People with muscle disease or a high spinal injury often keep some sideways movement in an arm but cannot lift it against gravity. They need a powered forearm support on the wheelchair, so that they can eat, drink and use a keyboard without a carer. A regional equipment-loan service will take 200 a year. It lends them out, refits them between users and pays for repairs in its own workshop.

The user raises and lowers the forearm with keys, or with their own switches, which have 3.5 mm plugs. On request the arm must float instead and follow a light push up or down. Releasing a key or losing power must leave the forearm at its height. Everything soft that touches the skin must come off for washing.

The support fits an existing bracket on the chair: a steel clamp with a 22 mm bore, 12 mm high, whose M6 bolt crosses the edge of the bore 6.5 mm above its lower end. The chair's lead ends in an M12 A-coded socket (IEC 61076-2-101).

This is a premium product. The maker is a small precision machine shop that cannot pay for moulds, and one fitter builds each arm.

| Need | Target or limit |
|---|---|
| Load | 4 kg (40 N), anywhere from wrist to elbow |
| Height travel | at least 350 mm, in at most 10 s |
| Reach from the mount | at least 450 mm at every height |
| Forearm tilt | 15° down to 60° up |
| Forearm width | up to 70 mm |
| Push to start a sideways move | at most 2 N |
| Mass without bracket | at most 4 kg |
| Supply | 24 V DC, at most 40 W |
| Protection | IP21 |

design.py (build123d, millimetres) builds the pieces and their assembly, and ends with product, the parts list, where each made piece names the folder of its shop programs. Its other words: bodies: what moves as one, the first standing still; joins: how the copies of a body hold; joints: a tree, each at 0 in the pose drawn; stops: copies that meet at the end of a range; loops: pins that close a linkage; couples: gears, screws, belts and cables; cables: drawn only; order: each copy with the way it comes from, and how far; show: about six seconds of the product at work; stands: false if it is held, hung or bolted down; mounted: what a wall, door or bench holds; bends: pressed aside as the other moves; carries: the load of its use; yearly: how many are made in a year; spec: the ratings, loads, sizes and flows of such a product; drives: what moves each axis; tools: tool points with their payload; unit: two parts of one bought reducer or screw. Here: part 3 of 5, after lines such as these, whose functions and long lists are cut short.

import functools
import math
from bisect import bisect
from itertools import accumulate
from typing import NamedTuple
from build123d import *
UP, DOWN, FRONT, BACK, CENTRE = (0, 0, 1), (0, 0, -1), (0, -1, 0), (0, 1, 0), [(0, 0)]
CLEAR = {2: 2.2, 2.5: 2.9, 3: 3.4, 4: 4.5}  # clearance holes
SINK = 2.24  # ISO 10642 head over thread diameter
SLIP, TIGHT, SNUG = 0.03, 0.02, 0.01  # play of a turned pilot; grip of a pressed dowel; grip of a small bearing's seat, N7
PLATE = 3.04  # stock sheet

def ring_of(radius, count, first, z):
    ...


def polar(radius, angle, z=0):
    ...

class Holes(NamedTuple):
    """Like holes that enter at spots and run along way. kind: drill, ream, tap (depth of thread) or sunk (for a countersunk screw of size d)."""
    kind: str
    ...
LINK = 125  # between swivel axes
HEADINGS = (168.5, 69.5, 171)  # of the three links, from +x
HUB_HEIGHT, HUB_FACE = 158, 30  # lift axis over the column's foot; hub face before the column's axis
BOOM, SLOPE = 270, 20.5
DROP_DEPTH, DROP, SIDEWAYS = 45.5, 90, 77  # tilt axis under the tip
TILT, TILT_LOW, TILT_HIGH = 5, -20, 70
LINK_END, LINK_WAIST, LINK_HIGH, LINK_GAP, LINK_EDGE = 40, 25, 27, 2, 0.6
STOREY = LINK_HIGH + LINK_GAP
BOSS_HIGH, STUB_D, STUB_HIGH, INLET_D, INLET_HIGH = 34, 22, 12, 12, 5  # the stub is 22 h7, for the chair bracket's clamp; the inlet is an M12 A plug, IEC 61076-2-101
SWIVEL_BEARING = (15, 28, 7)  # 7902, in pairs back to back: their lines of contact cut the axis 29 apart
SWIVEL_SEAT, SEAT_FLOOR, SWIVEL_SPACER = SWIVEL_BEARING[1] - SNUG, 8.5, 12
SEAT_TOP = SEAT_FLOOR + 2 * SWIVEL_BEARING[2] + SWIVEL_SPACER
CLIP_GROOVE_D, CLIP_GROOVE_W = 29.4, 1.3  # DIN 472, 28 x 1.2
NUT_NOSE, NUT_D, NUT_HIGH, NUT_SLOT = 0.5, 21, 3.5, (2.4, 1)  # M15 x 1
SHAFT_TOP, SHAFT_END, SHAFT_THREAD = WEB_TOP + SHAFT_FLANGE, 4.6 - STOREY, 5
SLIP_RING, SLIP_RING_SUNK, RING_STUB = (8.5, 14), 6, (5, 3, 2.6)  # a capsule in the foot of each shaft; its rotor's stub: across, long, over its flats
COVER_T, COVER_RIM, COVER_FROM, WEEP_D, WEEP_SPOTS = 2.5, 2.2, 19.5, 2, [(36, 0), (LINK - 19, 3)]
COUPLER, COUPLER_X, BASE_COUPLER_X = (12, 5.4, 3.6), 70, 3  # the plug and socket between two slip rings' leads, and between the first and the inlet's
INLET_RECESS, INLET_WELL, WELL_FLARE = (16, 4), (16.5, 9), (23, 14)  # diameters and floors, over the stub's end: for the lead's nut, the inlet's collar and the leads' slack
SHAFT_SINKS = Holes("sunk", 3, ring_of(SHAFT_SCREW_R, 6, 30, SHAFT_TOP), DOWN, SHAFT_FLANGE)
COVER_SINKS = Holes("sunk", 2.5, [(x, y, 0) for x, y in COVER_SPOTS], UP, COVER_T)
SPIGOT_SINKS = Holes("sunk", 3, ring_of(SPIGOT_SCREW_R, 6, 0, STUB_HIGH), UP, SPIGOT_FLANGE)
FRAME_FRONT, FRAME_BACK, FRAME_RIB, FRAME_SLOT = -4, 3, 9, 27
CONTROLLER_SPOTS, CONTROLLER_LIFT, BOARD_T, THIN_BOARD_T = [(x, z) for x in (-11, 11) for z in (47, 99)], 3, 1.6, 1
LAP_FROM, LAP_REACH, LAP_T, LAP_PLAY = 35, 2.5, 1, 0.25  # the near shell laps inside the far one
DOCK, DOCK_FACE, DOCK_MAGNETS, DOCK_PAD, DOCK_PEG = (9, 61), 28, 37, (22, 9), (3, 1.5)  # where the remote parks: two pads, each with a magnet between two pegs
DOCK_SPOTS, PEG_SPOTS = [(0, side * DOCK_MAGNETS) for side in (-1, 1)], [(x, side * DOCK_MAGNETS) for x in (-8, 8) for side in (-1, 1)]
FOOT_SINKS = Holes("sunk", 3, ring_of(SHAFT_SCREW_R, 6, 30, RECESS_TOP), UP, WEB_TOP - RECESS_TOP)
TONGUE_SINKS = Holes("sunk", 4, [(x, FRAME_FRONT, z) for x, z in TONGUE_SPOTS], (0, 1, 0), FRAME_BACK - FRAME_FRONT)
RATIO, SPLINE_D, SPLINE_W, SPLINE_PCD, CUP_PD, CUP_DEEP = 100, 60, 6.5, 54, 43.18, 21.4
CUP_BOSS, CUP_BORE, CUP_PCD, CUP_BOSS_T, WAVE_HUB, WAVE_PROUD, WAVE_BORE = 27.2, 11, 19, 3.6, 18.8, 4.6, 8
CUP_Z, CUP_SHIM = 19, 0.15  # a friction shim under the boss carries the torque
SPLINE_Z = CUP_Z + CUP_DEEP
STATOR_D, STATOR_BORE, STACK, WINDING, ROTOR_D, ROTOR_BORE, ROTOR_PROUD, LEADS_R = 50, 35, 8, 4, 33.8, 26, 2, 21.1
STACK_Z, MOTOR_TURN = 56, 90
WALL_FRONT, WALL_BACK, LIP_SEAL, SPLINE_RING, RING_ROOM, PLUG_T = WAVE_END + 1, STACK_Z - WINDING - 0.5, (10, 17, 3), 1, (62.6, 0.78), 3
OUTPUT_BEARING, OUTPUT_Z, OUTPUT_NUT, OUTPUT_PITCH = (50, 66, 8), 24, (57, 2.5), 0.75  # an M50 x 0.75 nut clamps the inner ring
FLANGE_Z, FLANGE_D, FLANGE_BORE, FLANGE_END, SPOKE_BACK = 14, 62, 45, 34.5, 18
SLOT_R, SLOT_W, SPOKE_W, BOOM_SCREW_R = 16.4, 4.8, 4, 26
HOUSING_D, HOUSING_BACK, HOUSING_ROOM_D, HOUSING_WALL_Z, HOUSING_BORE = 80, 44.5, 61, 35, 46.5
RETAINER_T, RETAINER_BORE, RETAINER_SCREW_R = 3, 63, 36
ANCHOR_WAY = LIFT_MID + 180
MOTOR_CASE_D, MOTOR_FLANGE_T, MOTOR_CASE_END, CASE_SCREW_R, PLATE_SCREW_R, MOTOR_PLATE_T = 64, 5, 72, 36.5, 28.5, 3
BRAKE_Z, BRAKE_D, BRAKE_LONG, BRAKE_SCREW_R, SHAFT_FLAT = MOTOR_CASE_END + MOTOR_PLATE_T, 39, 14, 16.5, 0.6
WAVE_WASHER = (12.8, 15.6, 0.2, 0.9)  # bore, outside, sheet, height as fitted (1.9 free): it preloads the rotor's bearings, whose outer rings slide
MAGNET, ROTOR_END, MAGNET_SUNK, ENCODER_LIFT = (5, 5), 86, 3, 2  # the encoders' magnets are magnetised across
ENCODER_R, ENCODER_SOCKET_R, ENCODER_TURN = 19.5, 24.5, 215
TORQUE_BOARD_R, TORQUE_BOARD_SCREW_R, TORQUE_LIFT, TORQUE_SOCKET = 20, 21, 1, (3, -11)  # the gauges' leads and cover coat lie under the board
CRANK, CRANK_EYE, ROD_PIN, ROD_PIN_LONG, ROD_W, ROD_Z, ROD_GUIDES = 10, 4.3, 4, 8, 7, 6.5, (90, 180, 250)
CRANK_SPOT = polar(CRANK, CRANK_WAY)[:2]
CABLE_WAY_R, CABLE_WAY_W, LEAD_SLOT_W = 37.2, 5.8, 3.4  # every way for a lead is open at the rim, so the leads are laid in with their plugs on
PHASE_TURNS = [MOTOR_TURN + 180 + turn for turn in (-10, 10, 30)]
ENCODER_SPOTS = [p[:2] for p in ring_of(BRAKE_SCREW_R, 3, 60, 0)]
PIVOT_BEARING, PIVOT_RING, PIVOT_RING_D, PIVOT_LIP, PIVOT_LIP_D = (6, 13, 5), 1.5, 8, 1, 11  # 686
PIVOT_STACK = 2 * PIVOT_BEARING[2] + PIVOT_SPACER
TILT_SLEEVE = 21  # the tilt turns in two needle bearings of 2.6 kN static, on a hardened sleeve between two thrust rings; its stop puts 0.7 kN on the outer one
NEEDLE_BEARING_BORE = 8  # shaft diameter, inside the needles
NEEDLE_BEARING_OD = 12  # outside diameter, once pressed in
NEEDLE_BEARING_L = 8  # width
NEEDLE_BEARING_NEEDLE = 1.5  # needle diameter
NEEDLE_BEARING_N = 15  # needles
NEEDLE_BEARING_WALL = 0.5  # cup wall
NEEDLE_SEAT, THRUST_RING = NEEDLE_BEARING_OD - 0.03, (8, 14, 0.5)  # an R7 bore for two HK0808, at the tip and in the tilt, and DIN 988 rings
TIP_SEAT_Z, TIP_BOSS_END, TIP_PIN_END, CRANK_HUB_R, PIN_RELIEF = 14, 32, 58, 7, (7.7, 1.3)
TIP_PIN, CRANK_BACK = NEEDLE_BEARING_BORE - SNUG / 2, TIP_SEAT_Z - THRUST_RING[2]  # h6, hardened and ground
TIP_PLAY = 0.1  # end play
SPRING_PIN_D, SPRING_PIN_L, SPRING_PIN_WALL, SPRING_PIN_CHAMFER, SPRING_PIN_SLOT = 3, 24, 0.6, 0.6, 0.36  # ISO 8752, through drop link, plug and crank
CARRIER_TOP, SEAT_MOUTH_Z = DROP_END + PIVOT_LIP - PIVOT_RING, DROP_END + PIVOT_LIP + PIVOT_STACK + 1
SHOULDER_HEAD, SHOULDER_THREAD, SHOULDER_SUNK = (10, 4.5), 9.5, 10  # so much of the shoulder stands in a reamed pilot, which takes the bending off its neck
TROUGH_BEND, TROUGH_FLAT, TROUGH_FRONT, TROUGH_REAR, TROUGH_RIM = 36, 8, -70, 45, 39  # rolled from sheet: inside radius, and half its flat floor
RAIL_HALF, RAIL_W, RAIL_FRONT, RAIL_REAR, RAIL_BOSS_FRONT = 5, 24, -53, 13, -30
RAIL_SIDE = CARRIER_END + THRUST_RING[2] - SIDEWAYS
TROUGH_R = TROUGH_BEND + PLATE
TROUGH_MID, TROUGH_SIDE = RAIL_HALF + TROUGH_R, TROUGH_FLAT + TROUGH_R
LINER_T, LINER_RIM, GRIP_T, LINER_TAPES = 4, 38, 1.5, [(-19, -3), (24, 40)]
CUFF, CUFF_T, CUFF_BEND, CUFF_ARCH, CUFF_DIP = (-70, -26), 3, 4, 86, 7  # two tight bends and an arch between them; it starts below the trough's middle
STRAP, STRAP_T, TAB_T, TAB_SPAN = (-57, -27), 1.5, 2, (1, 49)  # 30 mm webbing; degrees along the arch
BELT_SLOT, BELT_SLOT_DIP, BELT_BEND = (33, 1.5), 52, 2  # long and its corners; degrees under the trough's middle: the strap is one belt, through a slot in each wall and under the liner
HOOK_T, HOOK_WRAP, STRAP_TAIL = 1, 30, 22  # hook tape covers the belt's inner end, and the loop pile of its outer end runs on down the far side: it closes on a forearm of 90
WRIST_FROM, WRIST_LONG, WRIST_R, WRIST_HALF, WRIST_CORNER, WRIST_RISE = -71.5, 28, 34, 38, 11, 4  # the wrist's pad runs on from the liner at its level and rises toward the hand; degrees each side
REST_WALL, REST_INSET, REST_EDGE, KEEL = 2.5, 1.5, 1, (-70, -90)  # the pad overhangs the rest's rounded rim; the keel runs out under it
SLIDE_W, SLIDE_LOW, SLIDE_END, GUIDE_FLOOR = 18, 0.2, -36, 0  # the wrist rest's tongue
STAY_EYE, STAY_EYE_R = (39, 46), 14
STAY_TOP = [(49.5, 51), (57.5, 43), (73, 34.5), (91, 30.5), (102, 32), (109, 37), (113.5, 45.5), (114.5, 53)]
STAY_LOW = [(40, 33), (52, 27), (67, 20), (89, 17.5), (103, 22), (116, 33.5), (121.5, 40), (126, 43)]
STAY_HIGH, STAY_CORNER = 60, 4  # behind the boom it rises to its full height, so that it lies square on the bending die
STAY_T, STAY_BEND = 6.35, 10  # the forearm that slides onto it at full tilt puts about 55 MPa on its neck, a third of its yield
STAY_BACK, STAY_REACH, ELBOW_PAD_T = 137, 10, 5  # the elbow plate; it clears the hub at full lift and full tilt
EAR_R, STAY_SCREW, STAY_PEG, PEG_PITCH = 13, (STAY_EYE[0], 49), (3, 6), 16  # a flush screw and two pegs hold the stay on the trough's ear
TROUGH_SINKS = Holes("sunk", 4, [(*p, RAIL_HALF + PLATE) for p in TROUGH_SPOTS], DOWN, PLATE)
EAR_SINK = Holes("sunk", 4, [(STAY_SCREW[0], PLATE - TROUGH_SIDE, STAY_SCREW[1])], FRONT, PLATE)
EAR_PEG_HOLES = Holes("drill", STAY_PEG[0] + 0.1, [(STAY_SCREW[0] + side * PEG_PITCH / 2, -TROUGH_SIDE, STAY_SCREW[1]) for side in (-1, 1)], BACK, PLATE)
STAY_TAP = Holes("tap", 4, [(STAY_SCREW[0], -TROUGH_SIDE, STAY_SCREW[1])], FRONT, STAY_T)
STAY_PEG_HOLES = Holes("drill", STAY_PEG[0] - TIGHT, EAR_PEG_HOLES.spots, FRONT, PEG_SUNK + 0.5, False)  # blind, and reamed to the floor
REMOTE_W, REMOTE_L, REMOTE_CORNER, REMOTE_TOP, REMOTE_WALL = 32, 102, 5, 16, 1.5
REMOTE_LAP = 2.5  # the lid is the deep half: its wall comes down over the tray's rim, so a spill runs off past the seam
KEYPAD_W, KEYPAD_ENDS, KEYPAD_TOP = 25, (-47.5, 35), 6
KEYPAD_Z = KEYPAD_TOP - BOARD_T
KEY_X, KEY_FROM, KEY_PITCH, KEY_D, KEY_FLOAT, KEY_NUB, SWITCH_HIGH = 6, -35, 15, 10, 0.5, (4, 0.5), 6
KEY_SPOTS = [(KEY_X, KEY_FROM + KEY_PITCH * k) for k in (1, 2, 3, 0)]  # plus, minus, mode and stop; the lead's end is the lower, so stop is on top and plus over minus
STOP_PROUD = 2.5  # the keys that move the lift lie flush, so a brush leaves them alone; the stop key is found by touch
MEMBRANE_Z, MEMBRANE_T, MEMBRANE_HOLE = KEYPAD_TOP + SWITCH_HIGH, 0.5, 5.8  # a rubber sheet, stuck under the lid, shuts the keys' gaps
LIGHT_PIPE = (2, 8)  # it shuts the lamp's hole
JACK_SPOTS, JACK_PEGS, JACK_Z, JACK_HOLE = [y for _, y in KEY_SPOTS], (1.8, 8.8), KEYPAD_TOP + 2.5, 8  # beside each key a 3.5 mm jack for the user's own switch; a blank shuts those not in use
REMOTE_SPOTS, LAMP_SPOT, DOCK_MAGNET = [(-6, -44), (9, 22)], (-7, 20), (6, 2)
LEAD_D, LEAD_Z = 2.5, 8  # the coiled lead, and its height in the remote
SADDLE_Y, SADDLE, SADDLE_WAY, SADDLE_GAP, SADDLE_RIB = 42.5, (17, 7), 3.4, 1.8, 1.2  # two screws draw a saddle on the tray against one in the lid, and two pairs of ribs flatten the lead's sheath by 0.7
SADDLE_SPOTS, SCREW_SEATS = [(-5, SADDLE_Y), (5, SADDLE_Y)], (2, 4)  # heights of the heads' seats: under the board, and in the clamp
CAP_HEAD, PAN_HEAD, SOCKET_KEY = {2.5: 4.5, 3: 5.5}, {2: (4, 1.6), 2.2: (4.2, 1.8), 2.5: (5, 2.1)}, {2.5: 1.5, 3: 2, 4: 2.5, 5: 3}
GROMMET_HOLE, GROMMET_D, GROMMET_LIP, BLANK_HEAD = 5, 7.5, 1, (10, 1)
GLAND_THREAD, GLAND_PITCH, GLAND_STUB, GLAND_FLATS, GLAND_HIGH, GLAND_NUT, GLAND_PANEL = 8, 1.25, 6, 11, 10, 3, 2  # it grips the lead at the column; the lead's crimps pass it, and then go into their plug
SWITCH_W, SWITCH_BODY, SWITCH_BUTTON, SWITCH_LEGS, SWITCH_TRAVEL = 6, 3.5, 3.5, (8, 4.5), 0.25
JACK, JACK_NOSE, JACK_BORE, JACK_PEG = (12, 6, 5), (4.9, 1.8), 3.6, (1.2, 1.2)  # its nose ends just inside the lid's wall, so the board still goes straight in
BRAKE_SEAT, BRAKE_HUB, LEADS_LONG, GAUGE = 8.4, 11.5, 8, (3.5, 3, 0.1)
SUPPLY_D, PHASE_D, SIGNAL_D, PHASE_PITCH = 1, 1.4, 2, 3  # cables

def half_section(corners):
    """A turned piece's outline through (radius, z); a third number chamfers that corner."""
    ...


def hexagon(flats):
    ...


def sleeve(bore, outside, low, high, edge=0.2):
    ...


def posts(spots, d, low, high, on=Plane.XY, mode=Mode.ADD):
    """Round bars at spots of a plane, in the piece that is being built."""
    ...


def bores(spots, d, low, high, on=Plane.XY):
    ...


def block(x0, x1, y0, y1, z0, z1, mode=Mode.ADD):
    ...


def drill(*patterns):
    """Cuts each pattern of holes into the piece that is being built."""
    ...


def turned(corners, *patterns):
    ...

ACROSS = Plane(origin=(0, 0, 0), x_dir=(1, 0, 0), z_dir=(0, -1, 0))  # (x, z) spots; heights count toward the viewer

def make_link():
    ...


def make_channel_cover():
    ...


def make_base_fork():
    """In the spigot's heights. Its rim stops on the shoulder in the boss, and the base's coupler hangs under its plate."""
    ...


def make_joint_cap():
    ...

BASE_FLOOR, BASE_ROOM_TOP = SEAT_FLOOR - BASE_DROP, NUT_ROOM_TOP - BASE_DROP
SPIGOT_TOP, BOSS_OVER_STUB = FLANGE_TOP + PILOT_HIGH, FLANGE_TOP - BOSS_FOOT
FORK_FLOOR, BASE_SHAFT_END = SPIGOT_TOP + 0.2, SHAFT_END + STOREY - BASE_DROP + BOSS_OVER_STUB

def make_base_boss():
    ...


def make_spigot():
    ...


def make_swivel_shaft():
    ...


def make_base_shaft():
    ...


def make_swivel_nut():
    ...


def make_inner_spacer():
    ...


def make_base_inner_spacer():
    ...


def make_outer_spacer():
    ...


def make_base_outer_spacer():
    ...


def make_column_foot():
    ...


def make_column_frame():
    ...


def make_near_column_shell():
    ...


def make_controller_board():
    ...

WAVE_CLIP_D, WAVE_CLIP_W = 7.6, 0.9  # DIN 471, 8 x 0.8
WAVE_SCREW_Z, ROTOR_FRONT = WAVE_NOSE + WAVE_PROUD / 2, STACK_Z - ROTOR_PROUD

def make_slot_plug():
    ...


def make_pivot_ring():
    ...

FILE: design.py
def trough_side(ear):
    """A wall as (x, z); the near one has the stay's ear."""
    with BuildSketch() as side:
        with Locations((TROUGH_FRONT, TROUGH_RIM)):
            Rectangle(TROUGH_REAR - TROUGH_FRONT, 2 * TROUGH_R, align=(Align.MIN, Align.MAX))
        fillet(side.vertices().group_by(Axis.Y)[-1].sort_by(Axis.X)[:1 if ear else 2], 4)
        if ear:
            with BuildSketch():
                with Locations(STAY_EYE):
                    Circle(EAR_R)
                with Locations((0, TROUGH_RIM)):
                    Rectangle(2 * STAY_BACK, TROUGH_R, align=(Align.CENTER, Align.MAX), mode=Mode.SUBTRACT)
            fillet(side.vertices().filter_by_position(Axis.Y, TROUGH_RIM, TROUGH_RIM).filter_by_position(Axis.X, 0, STAY_BACK), 1.5)
    return side.sketch


def belt_slot():
    """As (along the cradle, round the wall)."""
    long, corner = BELT_SLOT
    with BuildSketch() as slot:
        RectangleRounded(long, math.radians(JOG_SPAN) * (TROUGH_BEND + PLATE / 2), corner)
    return slot.sketch


def make_cradle_shell():
    with BuildPart() as shell:
        with BuildSketch(Plane.YZ.offset(TROUGH_FRONT - 1)):
            with Locations((0, RAIL_HALF + 2 * TROUGH_R)):
                RectangleRounded(2 * TROUGH_SIDE, 4 * TROUGH_R, TROUGH_R)
                RectangleRounded(2 * (TROUGH_SIDE - PLATE), 4 * TROUGH_R - 2 * PLATE, TROUGH_BEND, mode=Mode.SUBTRACT)
        extrude(amount=STAY_BACK)
        with BuildPart(mode=Mode.INTERSECT):
            extrude(ACROSS * trough_side(ear=True), amount=2 * TROUGH_R, dir=FRONT)
            extrude(ACROSS * trough_side(ear=False), amount=2 * TROUGH_R, dir=BACK)
        for way in (-BELT_SLOT_DIP, 180 + BELT_SLOT_DIP):
            extrude(Plane((sum(STRAP) / 2, *on_trough(TROUGH_BEND, way)), x_dir=(1, 0, 0), z_dir=(0, *polar(1, way)[:2])) * belt_slot(), amount=2 * PLATE, both=True, mode=Mode.SUBTRACT)
        drill(TROUGH_SINKS, EAR_SINK, EAR_PEG_HOLES)
    return shell.part


def band(x_span, thick, start, heading, steps, corner=0):
    """A strip of even thickness across the cradle. Its right face starts at (y, z) and runs through (length,) and (inside radius, turn to the right) steps."""
    with BuildPart() as strip:
        with BuildSketch(Plane.YZ.offset(x_span[0])):
            with BuildLine():
                ends = []
                for out in (0, thick):
                    way = heading
                    at = first = Vector(start) + Vector(polar(out, way + 90))
                    for size, *turn in steps:
                        if turn:
                            at = JernArc(at, polar(1, way), size + (out if turn[0] > 0 else thick - out), -turn[0]) @ 1
                            way -= turn[0]
                        else:
                            at = Line(at, at + Vector(polar(size, way))) @ 1
                    ends.append((first, at))
                for a, b in zip(*ends):
                    Line(a, b)
            make_face()
        extrude(amount=x_span[1] - x_span[0], dir=(1, 0, 0))
        if corner:
            fillet(strip.edges().sort_by(SortBy.LENGTH)[:4], corner)
    return strip.part


def on_trough(radius, angle):
    """Round the centre of the far or the near wall."""
    y, z, _ = polar(radius, angle)
    return (y + math.copysign(TROUGH_FLAT, y), TROUGH_MID + z)


LINER_R, CUFF_START, CUFF_TURN = TROUGH_BEND - GRIP_T - LINER_T, TROUGH_R - HOOK_T - STRAP_T - CUFF_T, 90 - CUFF_ARCH / 2
LINER_HALF = math.degrees(math.acos((TROUGH_MID - LINER_RIM) / LINER_R))
NEAR_BEND, FAR_BEND_R = Vector(on_trough(CUFF_START - CUFF_BEND, 180 + CUFF_DIP)), TROUGH_R - CUFF_T - CUFF_BEND  # the centres of the cuff's two bends are level
FAR_DIP = math.degrees(math.asin((TROUGH_MID - NEAR_BEND.Y) / FAR_BEND_R))
CUFF_R = CUFF_BEND + (on_trough(FAR_BEND_R, -FAR_DIP)[0] - NEAR_BEND.X) / 2 / math.sin(math.radians(CUFF_ARCH / 2))
HOOK_OUT = CUFF_T + STRAP_T
TAB_R, TAB_WAY = CUFF_R + HOOK_OUT + HOOK_T + STRAP_T, CUFF_ARCH / 2 - TAB_SPAN[0]
TAB_SPOT = NEAR_BEND - Vector(polar(CUFF_R - CUFF_BEND, 90 + CUFF_ARCH / 2)) + Vector(polar(TAB_R, 90 + TAB_WAY))
WRIST = Pos(WRIST_FROM, 0, TROUGH_MID - LINER_R) * Rot(0, WRIST_RISE, 0)  # on the floor of the wrist's pad, at its rear


def angle_between(a, b, opposite):
    """In a triangle of three sides."""
    return math.degrees(math.acos((a * a + b * b - opposite * opposite) / (2 * a * b)))


# The belt passes each slot in two bends, round its two edges
JOG_SIDES = (TROUGH_R - BELT_BEND, TROUGH_BEND + BELT_BEND, 2 * BELT_BEND + STRAP_T)
JOG_SPAN, JOG_IN = angle_between(*JOG_SIDES), angle_between(*JOG_SIDES[1:], JOG_SIDES[0])
JOG, SLOT_TOP = [(BELT_BEND, JOG_IN + JOG_SPAN), (BELT_BEND, -JOG_IN)], BELT_SLOT_DIP - JOG_SPAN / 2
UNDER_LINER = (TROUGH_BEND - STRAP_T, 90 - SLOT_TOP - JOG_SPAN)


def arch(out, *wrap):
    """The steps of a layer that lies so far outside the cuff's inner face, and may wrap the far wall."""
    return [(CUFF_BEND + out, CUFF_TURN + CUFF_DIP), (CUFF_R + out, CUFF_ARCH), (CUFF_BEND + out, CUFF_TURN + FAR_DIP), *((TROUGH_R - CUFF_T + out, turn) for turn in wrap)]


def over_arm(x_span, thick, out, steps):
    return x_span, thick, on_trough(CUFF_START + out, 180 + CUFF_DIP), 90 + CUFF_DIP, steps


def in_trough(x_span, thick, radius, half):
    return x_span, thick, on_trough(radius, half - 90), half + 180, [(radius, half), (2 * TROUGH_FLAT,), (radius, half)]


def under_wrist(thick, out, inset):
    """A layer so far under the face of the wrist's pad, and so far inside its outline."""
    radius, half = WRIST_R + out, WRIST_HALF - math.degrees(inset / WRIST_R)
    y, z, _ = polar(radius, half - 90)
    return (inset - WRIST_LONG, -inset), thick, (y, WRIST_R + z), half + 180, [(radius, 2 * half)], WRIST_CORNER - inset


# Soft pieces: span along the cradle, thickness, start, heading, steps
LINER = in_trough((TROUGH_FRONT + 1, TROUGH_REAR - 1), LINER_T, LINER_R, LINER_HALF)
CUFF_BAND = over_arm(CUFF, CUFF_T, 0, arch(0))
HOOK_BAND = over_arm(STRAP, HOOK_T, HOOK_OUT, arch(HOOK_OUT, HOOK_WRAP))
STRAP_BAND = over_arm(STRAP, STRAP_T, CUFF_T, [*arch(CUFF_T, SLOT_TOP - FAR_DIP), *JOG, UNDER_LINER, (2 * TROUGH_FLAT,), UNDER_LINER, *JOG[::-1], (TROUGH_R, SLOT_TOP - CUFF_DIP), *arch(HOOK_OUT + HOOK_T, STRAP_TAIL)])
TAB_BAND = (STRAP, TAB_T, (TAB_SPOT.X, TAB_SPOT.Y), TAB_WAY, [(TAB_R, TAB_SPAN[1] - TAB_SPAN[0])])
WRIST_BAND = under_wrist(LINER_T, 0, 0)


def make_cradle_pad():
    return band(*LINER)


def make_liner_tape():
    """Hook and loop halves, mated."""
    return band(*in_trough((0, LINER_TAPES[0][1] - LINER_TAPES[0][0]), GRIP_T, TROUGH_BEND - GRIP_T, LINER_HALF - 5))


def make_cuff():
    return band(*CUFF_BAND)


def make_hook_tape():
    return band(*HOOK_BAND)


def make_strap():
    return band(*STRAP_BAND)


def make_strap_tab():
    return band(*TAB_BAND)


def make_wrist_pad():
    return band(*WRIST_BAND)


def make_wrist_tape():
    """Hook and loop halves, mated."""
    return band(*under_wrist(GRIP_T, LINER_T, 5))


def make_wrist_rest():
    with BuildPart() as dish:
        add(band(*under_wrist(REST_WALL, LINER_T + GRIP_T, REST_INSET)))
        fillet([edge for face in dish.faces().sort_by(SortBy.AREA)[-2:] for edge in face.edges()], REST_EDGE)
    rear, nose = ((WRIST * Pos(x - WRIST_FROM, 0, -LINER_T - GRIP_T - REST_WALL / 3)).position for x in (WRIST_FROM - REST_INSET - REST_EDGE, KEEL[1]))
    with BuildPart() as rest:
        with BuildSketch(ACROSS):
            Polygon((SLIDE_END, SLIDE_LOW), (SLIDE_END, RAIL_HALF), (TROUGH_FRONT - 1, RAIL_HALF), (rear.X, rear.Z), (nose.X, nose.Z), (nose.X, nose.Z - REST_WALL / 2), (KEEL[0], SLIDE_LOW), align=None)
        extrude(amount=SLIDE_W / 2, both=True)
        fillet(rest.edges().filter_by(Axis.Z).group_by(Axis.X)[-1], 3)
        add(WRIST * dish.part)
    return rest.part


def stay_plan(end):
    """The stay from its eye to x = end, as (x, z)."""
    with BuildSketch() as plan:
        with BuildLine():
            top = Spline(*STAY_TOP, tangents=[(0.6, -0.8), (0, 1)])
            low = Spline(*STAY_LOW, tangents=[(0.9, -0.45), (1, 0)])
            FilletPolyline(top @ 1, (STAY_TOP[-1][0], STAY_HIGH), (end, STAY_HIGH), radius=STAY_CORNER)
            Polyline((end, STAY_HIGH), (end, STAY_LOW[-1][1]), low @ 1)
            Line(top @ 0, low @ 0)
        make_face()
        with Locations(STAY_EYE):
            Circle(STAY_EYE_R)
    return plan.sketch


def make_elbow_stay():
    low, high, inner = STAY_LOW[-1][1], STAY_HIGH, -TROUGH_SIDE
    with BuildPart() as stay:
        extrude(ACROSS.offset(TROUGH_SIDE) * stay_plan(STAY_BACK - STAY_BEND), amount=STAY_T, dir=FRONT)
        with BuildSketch(Plane.XY.offset(low)):  # its end is bent across, behind the upper arm
            with Locations((STAY_BACK - STAY_BEND, inner + STAY_BEND)):
                Circle(STAY_BEND + STAY_T)
                Circle(STAY_BEND, mode=Mode.SUBTRACT)
                Rectangle(STAY_BEND + STAY_T, STAY_BEND + STAY_T, align=(Align.MIN, Align.MAX), mode=Mode.INTERSECT)
            with Locations((STAY_BACK, inner + STAY_BEND)):
                Rectangle(STAY_T, STAY_REACH - inner - STAY_BEND, align=Align.MIN)
        extrude(amount=high - low)
        drill(STAY_TAP, STAY_PEG_HOLES)
    return stay.part


ELBOW_PAD = (STAY_REACH + TROUGH_SIDE - STAY_BEND, STAY_HIGH - STAY_LOW[-1][1])


def elbow_pad_plan():
    with BuildSketch() as plan:
        RectangleRounded(*ELBOW_PAD, 5)
    return plan.sketch


def make_elbow_pad():
    with BuildPart() as pad:
        extrude(elbow_pad_plan(), amount=ELBOW_PAD_T)
    return pad.part


def make_elbow_tape():
    """Hook and loop halves, mated."""
    with BuildPart() as tape:
        Box(ELBOW_PAD[0] - 6, ELBOW_PAD[1] - 1, GRIP_T, align=(Align.CENTER, Align.CENTER, Align.MIN))
    return tape.part


# ================================================================ remote
def remote_plan(inset=0):
    with BuildSketch() as plan:
        RectangleRounded(REMOTE_W - 2 * inset, REMOTE_L - 2 * inset, REMOTE_CORNER - inset)
    return plan.sketch


def clamp_saddle(root):
    """Half of the lead's clamp, from a height to the lead's middle, in the piece that is being built."""
    wide, long = SADDLE
    with Locations((0, SADDLE_Y, (root + LEAD_Z) / 2)):
        Box(wide, long, abs(root - LEAD_Z))
    with Locations((0, SADDLE_Y, LEAD_Z)):
        Box(SADDLE_WAY, long, SADDLE_GAP, mode=Mode.SUBTRACT)
        with GridLocations(0, long / 2, 1, 3):
            Box(SADDLE_WAY, long / 2 - SADDLE_RIB, LEAD_D + 0.3, mode=Mode.SUBTRACT)


def make_remote_tray():
    rim = REMOTE_WALL + LAP_PLAY
    with BuildPart() as tray:
        extrude(remote_plan(), amount=REMOTE_WALL)
        fillet(tray.edges().group_by(Axis.Z)[0], 0.7)
        extrude(remote_plan(rim) - remote_plan(rim + LAP_T), amount=REMOTE_WALL + REMOTE_LAP)
        posts(REMOTE_SPOTS, 7, 1, KEYPAD_Z)
        posts(KEY_SPOTS, 4, 1, KEYPAD_Z)  # under the keys
        posts(DOCK_SPOTS, DOCK_MAGNET[0] + 3, 1, DOCK_MAGNET[1] + 1)
        posts(PEG_SPOTS, DOCK_PEG[0] + 3, 1, DOCK_MAGNET[1] + 1)
        clamp_saddle(REMOTE_WALL)
        bores(DOCK_SPOTS, DOCK_MAGNET[0] + 0.2, 0, DOCK_MAGNET[1])
        bores(PEG_SPOTS, DOCK_PEG[0] + 0.5, 0, DOCK_MAGNET[1])
        for spots, seat in zip((REMOTE_SPOTS, SADDLE_SPOTS), SCREW_SEATS):
            bores(spots, 2.4, 0, LEAD_Z)
            bores(spots, 4.6, 0, seat)
    return tray.part


JACK_WALL, LEAD_WALL = Plane.YZ.offset(-REMOTE_W / 2), ACROSS.offset(-REMOTE_L / 2)  # the outsides of two walls; heights count inward


def make_remote_lid():
    plate = MEMBRANE_Z + MEMBRANE_T
    with BuildPart() as lid:
        extrude(Pos(0, 0, REMOTE_WALL) * remote_plan(), amount=REMOTE_TOP - REMOTE_WALL)
        fillet(lid.edges().group_by(Axis.Z)[-1], REMOTE_WALL)
        extrude(remote_plan(REMOTE_WALL), amount=plate, mode=Mode.SUBTRACT)
        posts(REMOTE_SPOTS, 5.2, KEYPAD_TOP, plate)
        clamp_saddle(plate)
        bores([*REMOTE_SPOTS, *SADDLE_SPOTS], 1.75, KEYPAD_TOP, REMOTE_TOP - REMOTE_WALL)
        bores(KEY_SPOTS, KEY_D + 2.6, plate, REMOTE_TOP - REMOTE_WALL)
        bores(KEY_SPOTS, KEY_D + 0.6, plate, REMOTE_TOP)
        bores([LAMP_SPOT], LIGHT_PIPE[0] + 0.2, plate, REMOTE_TOP)
        bores([(y, JACK_Z) for y in JACK_SPOTS], JACK_HOLE, 0, REMOTE_WALL, JACK_WALL)
        bores([(0, LEAD_Z)], GROMMET_HOLE, 0, REMOTE_WALL, LEAD_WALL)
    return lid.part


def membrane_plan():
    with BuildSketch() as plan:
        add(remote_plan(REMOTE_WALL + 0.3))
        with Locations((0, KEYPAD_ENDS[1])):
            Rectangle(REMOTE_W, REMOTE_L, align=(Align.CENTER, Align.MIN), mode=Mode.SUBTRACT)
        with Locations(*REMOTE_SPOTS, LAMP_SPOT):
            Circle(MEMBRANE_HOLE / 2, mode=Mode.SUBTRACT)
    return plan.sketch


def make_key_membrane():
    with BuildPart() as membrane:
        extrude(membrane_plan(), amount=MEMBRANE_T)
    return membrane.part


def key_body(proud, edge):
    """It stands on the membrane with a nub, which leaves the sheet free to flex."""
    foot, (nub, nub_high) = MEMBRANE_Z + MEMBRANE_T, KEY_NUB
    with BuildPart() as key:
        posts(CENTRE, nub, 0, nub_high)
        posts(CENTRE, KEY_D + 2, nub_high, REMOTE_TOP - REMOTE_WALL - foot - KEY_FLOAT)
        posts(CENTRE, KEY_D, nub_high, REMOTE_TOP - foot + proud)
        fillet(key.edges().group_by(Axis.Z)[-1], edge)
    return key.part


def make_key():
    return key_body(0, 0.5)


def make_stop_key():
    return key_body(STOP_PROUD, STOP_PROUD)


def make_keypad_board():
    with BuildPart() as board:
        with BuildSketch():
            with Locations((0, sum(KEYPAD_ENDS) / 2)):
                RectangleRounded(KEYPAD_W, KEYPAD_ENDS[1] - KEYPAD_ENDS[0], 3)
        extrude(amount=BOARD_T)
        bores(REMOTE_SPOTS, 2.4, 0, BOARD_T)
        bores([(x - KEYPAD_W / 2, y) for x in JACK_PEGS for y in JACK_SPOTS], 1.5, 0, BOARD_T)
    return board.part


# ================================================================ bought parts
def key_socket(across, top, deep):
    with BuildSketch(Plane.XY.offset(top)) as socket:
        RegularPolygon(across / 2, 6, major_radius=False)
    extrude(socket.sketch, amount=-deep, mode=Mode.SUBTRACT)


def make_sunk_screw(d, long):
    with BuildPart() as screw:
        revolve(half_section([(0, 0), (SINK * d / 2, 0), (d / 2, (1 - SINK) * d / 2), (d / 2, -long, d / 10), (0, -long)]), axis=Axis.Z)
        key_socket(SOCKET_KEY[d], 0, 0.44 * d)
    return screw.part


def make_cap_screw(d, long):
    with BuildPart() as screw:
        revolve(half_section([(0, d), (CAP_HEAD[d] / 2, d, d / 10), (CAP_HEAD[d] / 2, 0), (d / 2, 0), (d / 2, -long, 0.12 * d), (0, -long)]), axis=Axis.Z)
        key_socket(d - 0.5, d, 0.55 * d)
    return screw.part


def make_pan_screw(d, long, point=0.12):
    wide, high = PAN_HEAD[d]
    with BuildPart() as screw:
        revolve(half_section([(0, high), (wide / 2, high), (wide / 2, 0), (d / 2, 0), (d / 2, -long, point * d), (0, -long)]), axis=Axis.Z)
        fillet(screw.edges().group_by(Axis.Z)[-1], high * 0.55)
        with Locations(Pos(0, 0, high), Pos(0, 0, high) * Rot(0, 0, 90)):
            Box(d, d / 5, high, mode=Mode.SUBTRACT)
    return screw.part


def make_set_screw(d, long):
    with BuildPart() as screw:
        revolve(half_section([(0, 0), (d / 2, 0), (d / 2, -long, 0.12 * d), (0, -long)]), axis=Axis.Z)
        key_socket(d / 2, 0, 0.55 * d)
    return screw.part


def make_shoulder_screw(long):
    r, (wide, high) = PIVOT_BEARING[0] / 2, SHOULDER_HEAD
    with BuildPart() as screw:
        revolve(half_section([(0, long + high), (wide / 2, long + high, 0.4), (wide / 2, long), (r - 0.01, long), (r - 0.01, 0), (1.93, 0), (1.93, -2.4), (2.5, -2.4), (2.5, -SHOULDER_THREAD, 0.5), (0, -SHOULDER_THREAD)]), axis=Axis.Z)
        key_socket(SOCKET_KEY[5], long + high, 2.5)
    return screw.part


def make_spring_pin():
    with BuildPart() as pin:
        with Locations((0, 0, -SPRING_PIN_L / 2)):
            Cylinder(SPRING_PIN_D / 2, SPRING_PIN_L)
            chamfer(pin.edges().filter_by(GeomType.CIRCLE), SPRING_PIN_CHAMFER, 0.5 * SPRING_PIN_WALL)
            Cylinder(SPRING_PIN_D / 2 - SPRING_PIN_WALL, SPRING_PIN_L, mode=Mode.SUBTRACT)
        with Locations((0, -SPRING_PIN_D / 2, -SPRING_PIN_L / 2)):
            Box(SPRING_PIN_SLOT, SPRING_PIN_D, SPRING_PIN_L, mode=Mode.SUBTRACT)
    return pin.part


def make_pin(d, long, edge=None):
    """A dowel or a disc magnet."""
    return turned([(0, 0), (d / 2, 0, edge or d / 10), (d / 2, long, edge or d / 10), (0, long)])


def make_tube(bore, outside, low, high):
    """A washer, spacer or heat-set insert."""
    return turned([(bore / 2, low), (outside / 2, low), (outside / 2, high), (bore / 2, high)])


def make_inner_ring(bore, outside, wide):
    return make_tube(bore, bore + 0.32 * (outside - bore), 0, wide)


def make_outer_ring(bore, outside, wide):
    r = (bore + 0.32 * (outside - bore)) / 2 + 0.25
    return turned([(r, 0), (outside / 2, 0, 0.3), (outside / 2, wide, 0.3), (r, wide)])


def make_needle_bearing_cup():
    with BuildPart() as cup:
        Cylinder(NEEDLE_BEARING_OD / 2, NEEDLE_BEARING_L)
        fillet(cup.edges().filter_by(GeomType.CIRCLE), 0.8 * NEEDLE_BEARING_WALL)  # drawn and rolled over
        Cylinder(NEEDLE_BEARING_OD / 2 - NEEDLE_BEARING_WALL, NEEDLE_BEARING_L - 2 * NEEDLE_BEARING_WALL, mode=Mode.SUBTRACT)
        Cylinder(NEEDLE_BEARING_BORE / 2 + 0.2 * NEEDLE_BEARING_NEEDLE, NEEDLE_BEARING_L, mode=Mode.SUBTRACT)  # the lips keep the cage in
    return Pos(0, 0, NEEDLE_BEARING_L / 2) * cup.part


def make_needle_bearing_needles():
    middle, room = (NEEDLE_BEARING_BORE + NEEDLE_BEARING_NEEDLE) / 2, NEEDLE_BEARING_L - 2 * NEEDLE_BEARING_WALL
    with BuildPart() as needles:
        Cylinder(middle + 0.25 * NEEDLE_BEARING_NEEDLE, room - 0.2)  # the cage
        Cylinder(middle - 0.2 * NEEDLE_BEARING_NEEDLE, room, mode=Mode.SUBTRACT)
        with PolarLocations(middle, NEEDLE_BEARING_N):
            Cylinder(NEEDLE_BEARING_NEEDLE / 2 - 0.01, room - 0.4 * NEEDLE_BEARING_NEEDLE - 0.6)
    return Pos(0, 0, NEEDLE_BEARING_L / 2) * needles.part


def make_wave_washer():
    bore, outside, thick, high = WAVE_WASHER
    rims = [Edge.make_spline([polar(d / 2, a, (high - thick) / 2 * (1 + math.cos(math.radians(3 * a)))) for a in range(0, 360, 10)], periodic=True) for d in (bore, outside)]
    with BuildPart() as washer:
        extrude(Face.make_surface_from_curves(*rims), amount=thick, dir=UP)
    return washer.part


def make_friction_shim():
    return turned([(CUP_BORE / 2 + 0.1, 0), (CUP_BOSS / 2, 0), (CUP_BOSS / 2, CUP_SHIM), (CUP_BORE / 2 + 0.1, CUP_SHIM)], Holes("drill", 3.5, ring_of(CUP_PCD / 2, 6, 0, 0), UP, CUP_SHIM))


def make_slip_ring_body():
    r, long = SLIP_RING[0] / 2, SLIP_RING[1]
    return turned([(RING_STUB[0] / 2 + 0.1, 0), (r, 0, 0.2), (r, long, 0.2), (0, long), (0, 10), (3.1, 10), (3.1, 2), (RING_STUB[0] / 2 + 0.1, 2)])


def make_slip_ring_rotor():
    d, long, across = RING_STUB
    with BuildPart() as rotor:
        revolve(half_section([(0, -long), (d / 2, -long, 0.2), (d / 2, 2.05), (3, 2.05), (3, 9.95), (0, 9.95)]), axis=Axis.Z)
        for side in (-1, 1):
            block(-d, d, side * across / 2, side * d, -long, -0.2, Mode.SUBTRACT)
    return rotor.part


def make_lead_coupler():
    """Plug and socket, mated."""
    long, wide, high = COUPLER
    with BuildPart() as coupler:
        block(-long / 2, long / 4, -wide / 2, wide / 2, 0, high)
        block(long / 4, long / 2, 0.6 - wide / 2, wide / 2 - 0.6, 0.3, high - 0.3)
    return coupler.part


def make_bore_circlip():
    """DIN 472, 28 x 1.2."""
    r, back, lug, gap = CLIP_GROOVE_D / 2, 2.9, 4.8, 5.4
    with BuildPart() as clip:
        with BuildSketch():
            Circle(r)
            with Locations((0, -0.2 * back)):
                Circle(r - 0.8 * back, mode=Mode.SUBTRACT)
            with Locations((0, lug - r)):
                Rectangle(gap + 8, lug, align=(Align.CENTER, Align.MAX))
            Circle(r, mode=Mode.INTERSECT)
            Rectangle(gap, 2 * r, align=(Align.CENTER, Align.MAX), mode=Mode.SUBTRACT)
            with Locations(*[(side * (gap / 2 + 2), 3 - r) for side in (-1, 1)]):
                Circle(1, mode=Mode.SUBTRACT)
        extrude(amount=1.2)
    return clip.part


def make_shaft_circlip():
    """DIN 471, 8 x 0.8."""
    r, back, lug, gap = WAVE_CLIP_D / 2, 1.5, 3.2, 1.8
    with BuildPart() as clip:
        with BuildSketch():
            with Locations((0, 0.2 * back)):
                Circle(r + 0.8 * back)
            Rectangle(gap + 4.8, r + lug, align=(Align.CENTER, Align.MAX))
            Circle(r + lug, mode=Mode.INTERSECT)
            Circle(r, mode=Mode.SUBTRACT)
            Rectangle(gap, 2 * (r + lug), align=(Align.CENTER, Align.MAX), mode=Mode.SUBTRACT)
            with Locations(*[(side * (gap / 2 + 1.2), -5.4) for side in (-1, 1)]):
                Circle(0.6, mode=Mode.SUBTRACT)
        extrude(amount=0.8)
    return clip.part


def make_o_ring(bore, cord):
    with BuildPart() as ring:
        Torus((bore + cord) / 2, cord / 2)
    return ring.part

def make_lip_seal():
    """Its lip faces the grease and is drawn 0.1 into the shaft."""
    r, outside, wide = LIP_SEAL[0] / 2, LIP_SEAL[1] / 2, LIP_SEAL[2]
    return turned([(outside - 0.8, 0), (outside, 0), (outside, wide, 0.3), (r + 1, wide), (r - 0.1, 0.8), (r + 0.5, 0.3), (r + 1.5, wide - 1), (outside - 0.8, wide - 1)])


OUTPUT_PITCH_R, OUTPUT_BALL = (OUTPUT_BEARING[0] + OUTPUT_BEARING[1]) / 4, OUTPUT_BEARING[2] / 2


def output_ring(bore, outside):
    with BuildPart() as ring:
        revolve(half_section(sleeve(bore, outside, 0, OUTPUT_BEARING[2], 0.3)), axis=Axis.Z)
        with Locations((0, 0, OUTPUT_BALL)):
            Torus(OUTPUT_PITCH_R, 0.52 * OUTPUT_BALL, mode=Mode.SUBTRACT)
    return ring.part


def make_output_bearing_outer():
    return output_ring(2 * OUTPUT_PITCH_R + 0.6 * OUTPUT_BALL, OUTPUT_BEARING[1])


def make_output_bearing_inner():
    return output_ring(OUTPUT_BEARING[0], 2 * OUTPUT_PITCH_R - 0.6 * OUTPUT_BALL)


def make_output_bearing_seal():
    """Its rim is wedged 0.15 into the outer ring, and its lip runs on the inner."""
    return make_tube(2 * OUTPUT_PITCH_R - 0.6 * OUTPUT_BALL, 2 * OUTPUT_PITCH_R + 0.6 * OUTPUT_BALL + 0.3, -0.4, 0.4)


def make_output_bearing_balls():
    with BuildPart() as balls:
        add(make_tube(2 * OUTPUT_PITCH_R - 1.4, 2 * OUTPUT_PITCH_R + 1.4, 0.8 * OUTPUT_BALL, 1.6 * OUTPUT_BALL))
        with Locations(*ring_of(OUTPUT_PITCH_R, 26, 0, OUTPUT_BALL)):
            Sphere(OUTPUT_BALL / 2)
    return balls.part


SPLINE_HOLES = Holes("drill", 3.5, ring_of(SPLINE_PCD / 2, 12, 0, SPLINE_W), DOWN, SPLINE_W)
WAVE_SET_SCREWS = [Holes("drill", 3, [polar(WAVE_HUB / 2, way, WAVE_SCREW_Z - SPLINE_Z)], polar(-1, way), WAVE_HUB / 2) for way in (0, -90)]


def make_circular_spline():
    return turned(sleeve(1.002 * CUP_PD, SPLINE_D, 0, SPLINE_W, 0.4), SPLINE_HOLES)


def make_flexspline():
    r, t, low, boss = 0.4965 * CUP_PD, 0.012 * CUP_PD, -CUP_DEEP, CUP_BOSS / 2
    return turned([(CUP_BORE / 2, low), (boss, low), (boss, low + t / 2), (r - 4 * t, low + t / 2), (r - t / 2, low + 4 * t), (r - t / 2, -t), (r, 0), (r, SPLINE_W), (r - 1.5 * t, SPLINE_W),
                   (r - 1.5 * t, low + 4.5 * t), (r - 4.5 * t, low + 1.5 * t), (boss, low + 1.5 * t), (boss, low + CUP_BOSS_T), (CUP_BORE / 2, low + CUP_BOSS_T)],
                  Holes("drill", 3.5, ring_of(CUP_PCD / 2, 6, 0, low), UP, CUP_BOSS_T))


def make_wave_generator():
    ball, race = 0.07 * CUP_PD, 0.41 * CUP_PD
    with BuildPart() as plug:
        posts(CENTRE, 0.95 * CUP_PD, 0, SPLINE_W - 0.3)
        add(make_tube(2 * race - 0.8 * ball, 2 * race + 0.8 * ball, SPLINE_W / 2, SPLINE_W), mode=Mode.SUBTRACT)
        with Locations(*ring_of(race, 23, 0, SPLINE_W / 2)):
            Sphere(ball / 2)
        posts(CENTRE, WAVE_HUB, -WAVE_PROUD, 0)
        bores(CENTRE, WAVE_BORE, -WAVE_PROUD, SPLINE_W)
        drill(*WAVE_SET_SCREWS)
    return plug.part


def make_motor_stack():
    with BuildPart() as stack:
        add(make_tube(STATOR_BORE, STATOR_D, 0, STACK))
        with Locations((0, 0, STACK / 2)):
            with PolarLocations(STATOR_BORE / 2, 18):
                Box(2.4, 1.2, STACK, mode=Mode.SUBTRACT)
    return stack.part


def make_motor_windings():
    with BuildPart() as windings:
        for low in (-WINDING, STACK):
            add(make_tube(STATOR_BORE + 2.6, STATOR_D - 3.2, low, low + WINDING))
        ends = windings.edges().filter_by(GeomType.CIRCLE).group_by(Axis.Z)
        chamfer(ends[0] + ends[-1], 0.3 * WINDING)
        with Locations((0, 0, -WINDING), (0, 0, STACK + WINDING)):
            with PolarLocations(LEADS_R, 18):
                Box(7, 0.8, 1.5 * WINDING, mode=Mode.SUBTRACT)
    return windings.part


def make_motor_leads():
    top = STACK + WINDING
    with BuildPart() as leads:
        add(make_tube(STATOR_BORE + 0.8, 2 * LEADS_R + 4, top, top + 1.2))  # the Hall sensors' board
        block(-STATOR_D, 0, -STATOR_D, STATOR_D, 0, 2 * top, Mode.SUBTRACT)
        with Locations((0, 0, top - 1.4)):
            with PolarLocations(STATOR_BORE / 2 + 0.65, 3, -12, 36):
                Box(1, 2.8, 4.8)
        with Locations(*[(LEADS_R, 1.4 * k, top + 1.25) for k in range(-2, 3)]):
            Box(1.2, 1.2, 2.5)
        posts([polar(LEADS_R, turn - MOTOR_TURN)[:2] for turn in PHASE_TURNS], PHASE_D, top, top + LEADS_LONG)
    return leads.part


def make_motor_rotor():
    with BuildPart() as rotor:
        add(make_tube(ROTOR_BORE, ROTOR_D, -ROTOR_PROUD, STACK + ROTOR_PROUD))
        with Locations((0, 0, STACK / 2)):
            with PolarLocations(ROTOR_D / 2, 20):
                Box(4.3, 0.5, STACK + 2 * ROTOR_PROUD, mode=Mode.SUBTRACT)
    return rotor.part


BRAKE_HOLES = Holes("drill", CLEAR[2.5], ring_of(BRAKE_SCREW_R, 3, 0, BRAKE_SEAT), DOWN, BRAKE_SEAT)
BRAKE_BOARD_TAPS = Holes("drill", 2, [(*p, BRAKE_LONG) for p in ENCODER_SPOTS], DOWN, 5)


def make_brake_body():
    with BuildPart() as brake:
        revolve(half_section(sleeve(BRAKE_HUB + 0.5, BRAKE_D, 0, BRAKE_LONG, 0.3)), axis=Axis.Z)
        add(make_tube(BRAKE_D - 3, BRAKE_D, 2.5, 4.5), mode=Mode.SUBTRACT)  # the friction disc's gap
        bores([p[:2] for p in BRAKE_HOLES.spots], CAP_HEAD[2.5] + 0.3, BRAKE_SEAT, BRAKE_LONG)
        drill(BRAKE_HOLES, BRAKE_BOARD_TAPS)
    return brake.part


def make_brake_hub():
    with BuildPart() as hub:
        add(make_tube(WAVE_BORE + SLIP, BRAKE_HUB, 0.5, 8))
        block(WAVE_BORE / 2 - SHAFT_FLAT, WAVE_BORE / 2 + 0.2, -2.2, 2.2, 0.5, 8)
    return hub.part


def make_strain_gauge():
    with BuildPart() as gauge:
        Box(*GAUGE, align=(Align.CENTER, Align.CENTER, Align.MAX))
        with Locations(Pos(0, 0, -GAUGE[2]) * Rot(0, 0, 45)):  # its grid
            Box(2.4, 1.2, GAUGE[2])
    return gauge.part


INLET_PINS, INLET_CUPS = [p[:2] for p in ring_of(2.5, 4, 45, 0)], INLET_WELL[1] + 5.5


def make_inlet():
    """M12 A-coded panel plug, screwed in from behind: four pins and a key in its mouth, a collar, a hexagon and solder cups on top."""
    r, seat, bore, floor = INLET_D / 2, INLET_WELL[1], 4.15, 8.5 - INLET_HIGH
    with BuildPart() as inlet:
        revolve(half_section([(bore, -INLET_HIGH, 0.3), (r, -INLET_HIGH, 0.6), (r, seat), (7.5, seat), (7.5, seat + 1.5, 0.3), (0, seat + 1.5), (0, floor), (bore, floor)]), axis=Axis.Z)
        with BuildSketch(Plane.XY.offset(seat + 1.5)):
            RegularPolygon(5, 6, major_radius=False)
        extrude(amount=2)
        block(bore - 0.9, bore + 0.2, -0.7, 0.7, 0.5 - INLET_HIGH, floor)
        posts(INLET_PINS, 1, 2 - INLET_HIGH, INLET_CUPS)
    return inlet.part


def make_grommet():
    with BuildPart() as grommet:
        for low in (-GROMMET_LIP, REMOTE_WALL):
            posts(CENTRE, GROMMET_D, low, low + GROMMET_LIP)
        fillet(grommet.edges().filter_by(GeomType.CIRCLE), 0.4 * GROMMET_LIP)
        posts(CENTRE, GROMMET_HOLE, 0, REMOTE_WALL)
        bores(CENTRE, LEAD_D, -GROMMET_D, GROMMET_D)
    return grommet.part


def make_jack_blank():
    """Its barrel is drawn 0.1 into the hole's wall."""
    head, high = BLANK_HEAD
    return turned([(0, -high), (head / 2, -high, 0.4), (head / 2, 0), (JACK_HOLE / 2 + 0.1, 0), (JACK_HOLE / 2 + 0.1, REMOTE_WALL, 0.3), (0, REMOTE_WALL)])


def make_light_pipe():
    return turned([(0, -LIGHT_PIPE[1]), (LIGHT_PIPE[0] / 2, -LIGHT_PIPE[1], 0.2), (LIGHT_PIPE[0] / 2, 0), (0, 0)])


def make_lead_gland():
    """Body and cap nut, drawn tight on the lead."""
    with BuildPart() as gland:
        posts(CENTRE, GLAND_FLATS - 0.6, 0, GLAND_HIGH)
        fillet(gland.edges().group_by(Axis.Z)[-1], GLAND_NUT)
        for low in (0, GLAND_NUT + 1):
            extrude(Pos(0, 0, low) * hexagon(GLAND_FLATS), amount=GLAND_NUT)
        posts(CENTRE, GLAND_THREAD, -GLAND_STUB, 0)
        bores(CENTRE, LEAD_D, 0, GLAND_HIGH)
        bores(CENTRE, GLAND_THREAD - 3.5, -GLAND_STUB, 0)
    return gland.part


def make_gland_nut():
    with BuildPart() as nut:
        extrude(hexagon(GLAND_FLATS), amount=GLAND_NUT)
        bores(CENTRE, GLAND_THREAD, 0, GLAND_NUT)
    return nut.part


def make_cable_bush():
    """A slit sleeve: it is opened over the torque lead and pushed into the way from the rim."""
    long = HOUSING_BACK + MOTOR_FLANGE_T - OUTPUT_Z + RETAINER_T
    with BuildPart() as bush:
        add(make_tube(SIGNAL_D + 0.3, CABLE_WAY_W + 0.2, 0, long))
        block(-CABLE_WAY_W, 0, -0.1, 0.1, 0, long, Mode.SUBTRACT)
    return bush.part


def make_switch_body():
    with BuildPart() as body:
        block(-SWITCH_W / 2, SWITCH_W / 2, -SWITCH_W / 2, SWITCH_W / 2, 0, SWITCH_BODY)
        bores(CENTRE, SWITCH_BUTTON + 0.2, SWITCH_BODY - 1.3, SWITCH_BODY)
        with Locations((0, -SWITCH_LEGS[1] / 2, 0.15), (0, SWITCH_LEGS[1] / 2, 0.15)):
            Box(SWITCH_LEGS[0] + 1, 0.7, 0.3)
    return body.part


def make_switch_button():
    with BuildPart() as button:
        posts(CENTRE, SWITCH_BUTTON, SWITCH_BODY - 0.8, SWITCH_HIGH)
        chamfer(button.edges().group_by(Axis.Z)[-1], 0.15)
    return button.part


def make_switch_jack():
    """3.5 mm socket, from the board's edge inward; the plug's tip reaches its open back."""
    (long, wide, high), (nose, proud), (peg, deep) = JACK, JACK_NOSE, JACK_PEG
    with BuildPart() as jack:
        block(0, long, -wide / 2, wide / 2, 0, high)
        posts([(0, high / 2)], nose, -proud, 1, Plane.YZ)
        bores([(0, high / 2)], JACK_BORE, -proud, long, Plane.YZ)
        posts([(x, 0) for x in JACK_PEGS], peg, -deep, 0.5)
    return jack.part


# ================================================================ where everything stands
OVER = Rot(180, 0, 0)
SEATS, HEADS = [Pos(0, 0, INLET_HIGH + STUB_HIGH + BOSS_HIGH - LINK_HIGH) * Rot(0, 0, HEADINGS[0])], []  # the members that hold each swivel's bearings, and its shaft
for heading in (*HEADINGS, 180):
    HEADS.append(Pos(SEATS[-1].position + Vector(0, 0, STOREY)) * Rot(0, 0, heading))
    SEATS.append(HEADS[-1] * Pos(LINK, 0, 0))
SEATS.pop()
BASE, LINKS, COLUMN = SEATS[0], HEADS[:3], Pos(HEADS[3].position)
SPIGOT = BASE * Pos(0, 0, -BOSS_OVER_STUB)
CONTROL = COLUMN * ACROSS.offset(CONTROLLER_LIFT - FRAME_FRONT).location
REMOTE = COLUMN * Plane((DOCK[0], DOCK_FACE, DOCK[1]), x_dir=(1, 0, 0), z_dir=BACK).location
HUB = COLUMN * Plane((0, -HUB_FACE, HUB_HEIGHT), x_dir=(-1, 0, 0), z_dir=BACK).location
STATOR = HUB * Pos(0, 0, STACK_Z) * Rot(0, 0, MOTOR_TURN)
BRAKE = HUB * Pos(0, 0, BRAKE_Z) * Rot(0, 0, ENCODER_TURN)
ENCODER = BRAKE * Pos(0, 0, BRAKE_LONG + ENCODER_LIFT + THIN_BOARD_T) * OVER
ANCHOR = HUB * Rot(0, 0, ANCHOR_WAY)
ARM = HUB * Rot(0, 0, SLOPE)
TORQUE = ARM * Pos(0, 0, FLANGE_Z - TORQUE_LIFT) * OVER
# Every second gauge is turned a quarter, so that lift torque stretches two grids and shortens two, round the bridge
GAUGES = [ARM * Rot(0, 0, 45 + 90 * k) * Pos(SLOT_R, 0, FLANGE_Z) * Rot(0, 0, 90 * (k % 2)) for k in range(4)]
ROD = HUB * Pos(*CRANK_SPOT, ROD_Z) * Rot(0, 0, SLOPE)
TIP = ARM * Pos(BOOM, 0, 0) * Rot(0, 0, -SLOPE)
HANGER = Pos((TIP * Pos(0, 0, DROP_DEPTH)).position)
CRADLE = HANGER * Pos(0, SIDEWAYS, -DROP) * Rot(0, TILT, 0)
# The cradle's two pivots: z runs from the mouth of each screw's pilot through its bearings
SWIVEL_PIVOT, TILT_PIVOT = HANGER * Pos(0, 0, CARRIER_TOP), HANGER * Plane((0, SIDEWAYS + RAIL_SIDE, -DROP), x_dir=(1, 0, 0), z_dir=FRONT).location
SWIVEL_MIDDLE, TILT_MIDDLE = SWIVEL_PIVOT * Pos(0, 0, PIVOT_RING + PIVOT_STACK / 2), TILT_PIVOT * Pos(0, 0, (TILT_SLEEVE - TIP_PLAY) / 2)
ELBOW = CRADLE * Plane((STAY_BACK, STAY_REACH - ELBOW_PAD[0] / 2, STAY_LOW[-1][1] + ELBOW_PAD[1] / 2), x_dir=FRONT, z_dir=(-1, 0, 0)).location
FLOORS = [seat * Pos(0, 0, floor) for seat, floor in zip(SEATS, (BASE_FLOOR, *3 * [SEAT_FLOOR]))]
SWIVEL_RINGS = [place for seat, floor in zip(SEATS, FLOORS) for place in (floor, seat * Pos(0, 0, SEAT_TOP - SWIVEL_BEARING[2]))]
COUPLERS = [*(link * Pos(COUPLER_X, 0, COVER_T) for link in LINKS), SPIGOT * Pos(BASE_COUPLER_X, 0, FORK_FLOOR - COUPLER[2]) * Rot(0, 0, 90)]
RING_LIFT = SHAFT_END + STOREY + SLIP_RING_SUNK - SEAT_FLOOR  # of a slip ring, over its swivel's lower bearing
NEEDLE_CUPS = [frame * Pos(0, 0, z) for frame, low, high in ((TIP, TIP_SEAT_Z, TIP_BOSS_END), (TILT_PIVOT, THRUST_RING[2], TILT_SLEEVE - TIP_PLAY - THRUST_RING[2])) for z in (low + 0.2, high - 0.2 - NEEDLE_BEARING_L)]
THRUST_RINGS = [TIP * Pos(0, 0, CRANK_BACK), TIP * Pos(0, 0, TIP_BOSS_END + TIP_PLAY), TILT_PIVOT, TILT_PIVOT * Pos(0, 0, TILT_SLEEVE - THRUST_RING[2])]
PIVOT_RINGS = [SWIVEL_PIVOT * Pos(0, 0, PIVOT_RING + z) for z in (0, PIVOT_STACK - PIVOT_BEARING[2])]


def facing(frame, spots, height, on=Plane.XY, over=False):
    """Places at spots of a plane in a frame, at a height; over turns each upside down."""
    return [frame * on.location * Pos(x, y, height) * (OVER if over else Location()) for x, y in spots]


def seats(frames, holes, lift=0):
    return [frame * place for frame in frames for place in holes.places(lift)]


if __name__ == "__main__":
    link, shaft, cap, cover, nut, circlip = make_link(), make_swivel_shaft(), make_joint_cap(), make_channel_cover(), make_swivel_nut(), make_bore_circlip()
    inner_spacer, outer_spacer, pivot_ring = make_inner_spacer(), make_outer_spacer(), make_pivot_ring()
    swivel_inner, swivel_outer, pivot_inner, pivot_outer = make_inner_ring(*SWIVEL_BEARING), make_outer_ring(*SWIVEL_BEARING), make_inner_ring(*PIVOT_BEARING), make_outer_ring(*PIVOT_BEARING)
    needle_cup, needles, key, gauge, slot_plug, output_seal = make_needle_bearing_cup(), make_needle_bearing_needles(), make_key(), make_strain_gauge(), make_slot_plug(), make_output_bearing_seal()
    ring_body, ring_rotor, coupler, liner_tape, jack_blank, switch_jack = make_slip_ring_body(), make_slip_ring_rotor(), make_lead_coupler(), make_liner_tape(), make_jack_blank(), make_switch_jack()
    switch_body, switch_button, insert, dock_magnet, magnet = make_switch_body(), make_switch_button(), make_tube(3, 4, -4, 0), make_pin(*DOCK_MAGNET, 0.15), make_pin(*MAGNET, 0.15)
    sunk, cap_screw, pan, grub, pin, tube = (functools.cache(f) for f in (make_sunk_screw, make_cap_screw, make_pan_screw, make_set_screw, make_pin, make_tube))
    torque_spots = [(0, -TORQUE_BOARD_SCREW_R), (0, TORQUE_BOARD_SCREW_R)]
    assembly = Compound(children=[
        SPIGOT * make_spigot(),  # Spigot-1
        SPIGOT * make_inlet(),  # Inlet-1
        SPIGOT * make_base_fork(),  # Base fork-1
        BASE * make_base_boss(),  # Base boss-1
        *[place * sunk(3, 10) for place in seats([SPIGOT], SPIGOT_SINKS)],  # Spigot screw
        *[place * link for place in LINKS],  # Link
        *[place * Pos(0, 0, LINK_HIGH) * cap for place in LINKS],  # Joint cap
        *[place * cover for place in LINKS],  # Channel cover
        *[place * sunk(2.5, 8) for place in seats(LINKS, COVER_SINKS)],  # Cover screw
        *[place * coupler for place in COUPLERS],  # Lead coupler
        HEADS[0] * make_base_shaft(),  # Base shaft-1
        *[place * shaft for place in HEADS[1:]],  # Swivel shaft
        *[place * Pos(0, 0, RING_LIFT) * ring_body for place in FLOORS],  # Slip ring body
        *[place * Pos(0, 0, RING_LIFT) * ring_rotor for place in FLOORS],  # Slip ring rotor
        *[place * sunk(3, 10) for place in seats(LINKS, SHAFT_SINKS)],  # Shaft screw
        *[place * swivel_inner for place in SWIVEL_RINGS],  # Swivel bearing inner
        *[place * swivel_outer for place in SWIVEL_RINGS],  # Swivel bearing outer
        FLOORS[0] * Pos(0, 0, SWIVEL_BEARING[2]) * make_base_inner_spacer(),  # Base inner spacer-1
        FLOORS[0] * Pos(0, 0, SWIVEL_BEARING[2]) * make_base_outer_spacer(),  # Base outer spacer-1
        *[place * Pos(0, 0, SWIVEL_BEARING[2]) * inner_spacer for place in FLOORS[1:]],  # Inner spacer
        *[place * Pos(0, 0, SWIVEL_BEARING[2]) * outer_spacer for place in FLOORS[1:]],  # Outer spacer
        *[place * Pos(0, 0, SEAT_TOP) * circlip for place in SEATS],  # Bore circlip
        *[place * Pos(0, 0, -NUT_HIGH) * nut for place in FLOORS],  # Swivel nut
        HEADS[3] * make_column_foot(),  # Column foot-1
        COLUMN * make_column_frame(),  # Column frame-1
        *[place * sunk(3, 16) for place in seats([COLUMN], FOOT_SINKS)],  # Foot screw
        *[place * sunk(4, 16) for place in seats([COLUMN], TONGUE_SINKS)],  # Tongue screw
        CONTROL * make_controller_board(),  # Controller board-1
        *[place * tube(2.7, 5, 0, CONTROLLER_LIFT) for place in facing(CONTROL, CONTROLLER_SPOTS, -CONTROLLER_LIFT)],  # Controller spacer
        *[place * pan(2.5, 10) for place in facing(CONTROL, CONTROLLER_SPOTS, BOARD_T)],  # Controller screw
        COLUMN * make_near_column_shell(),  # Near column shell-1
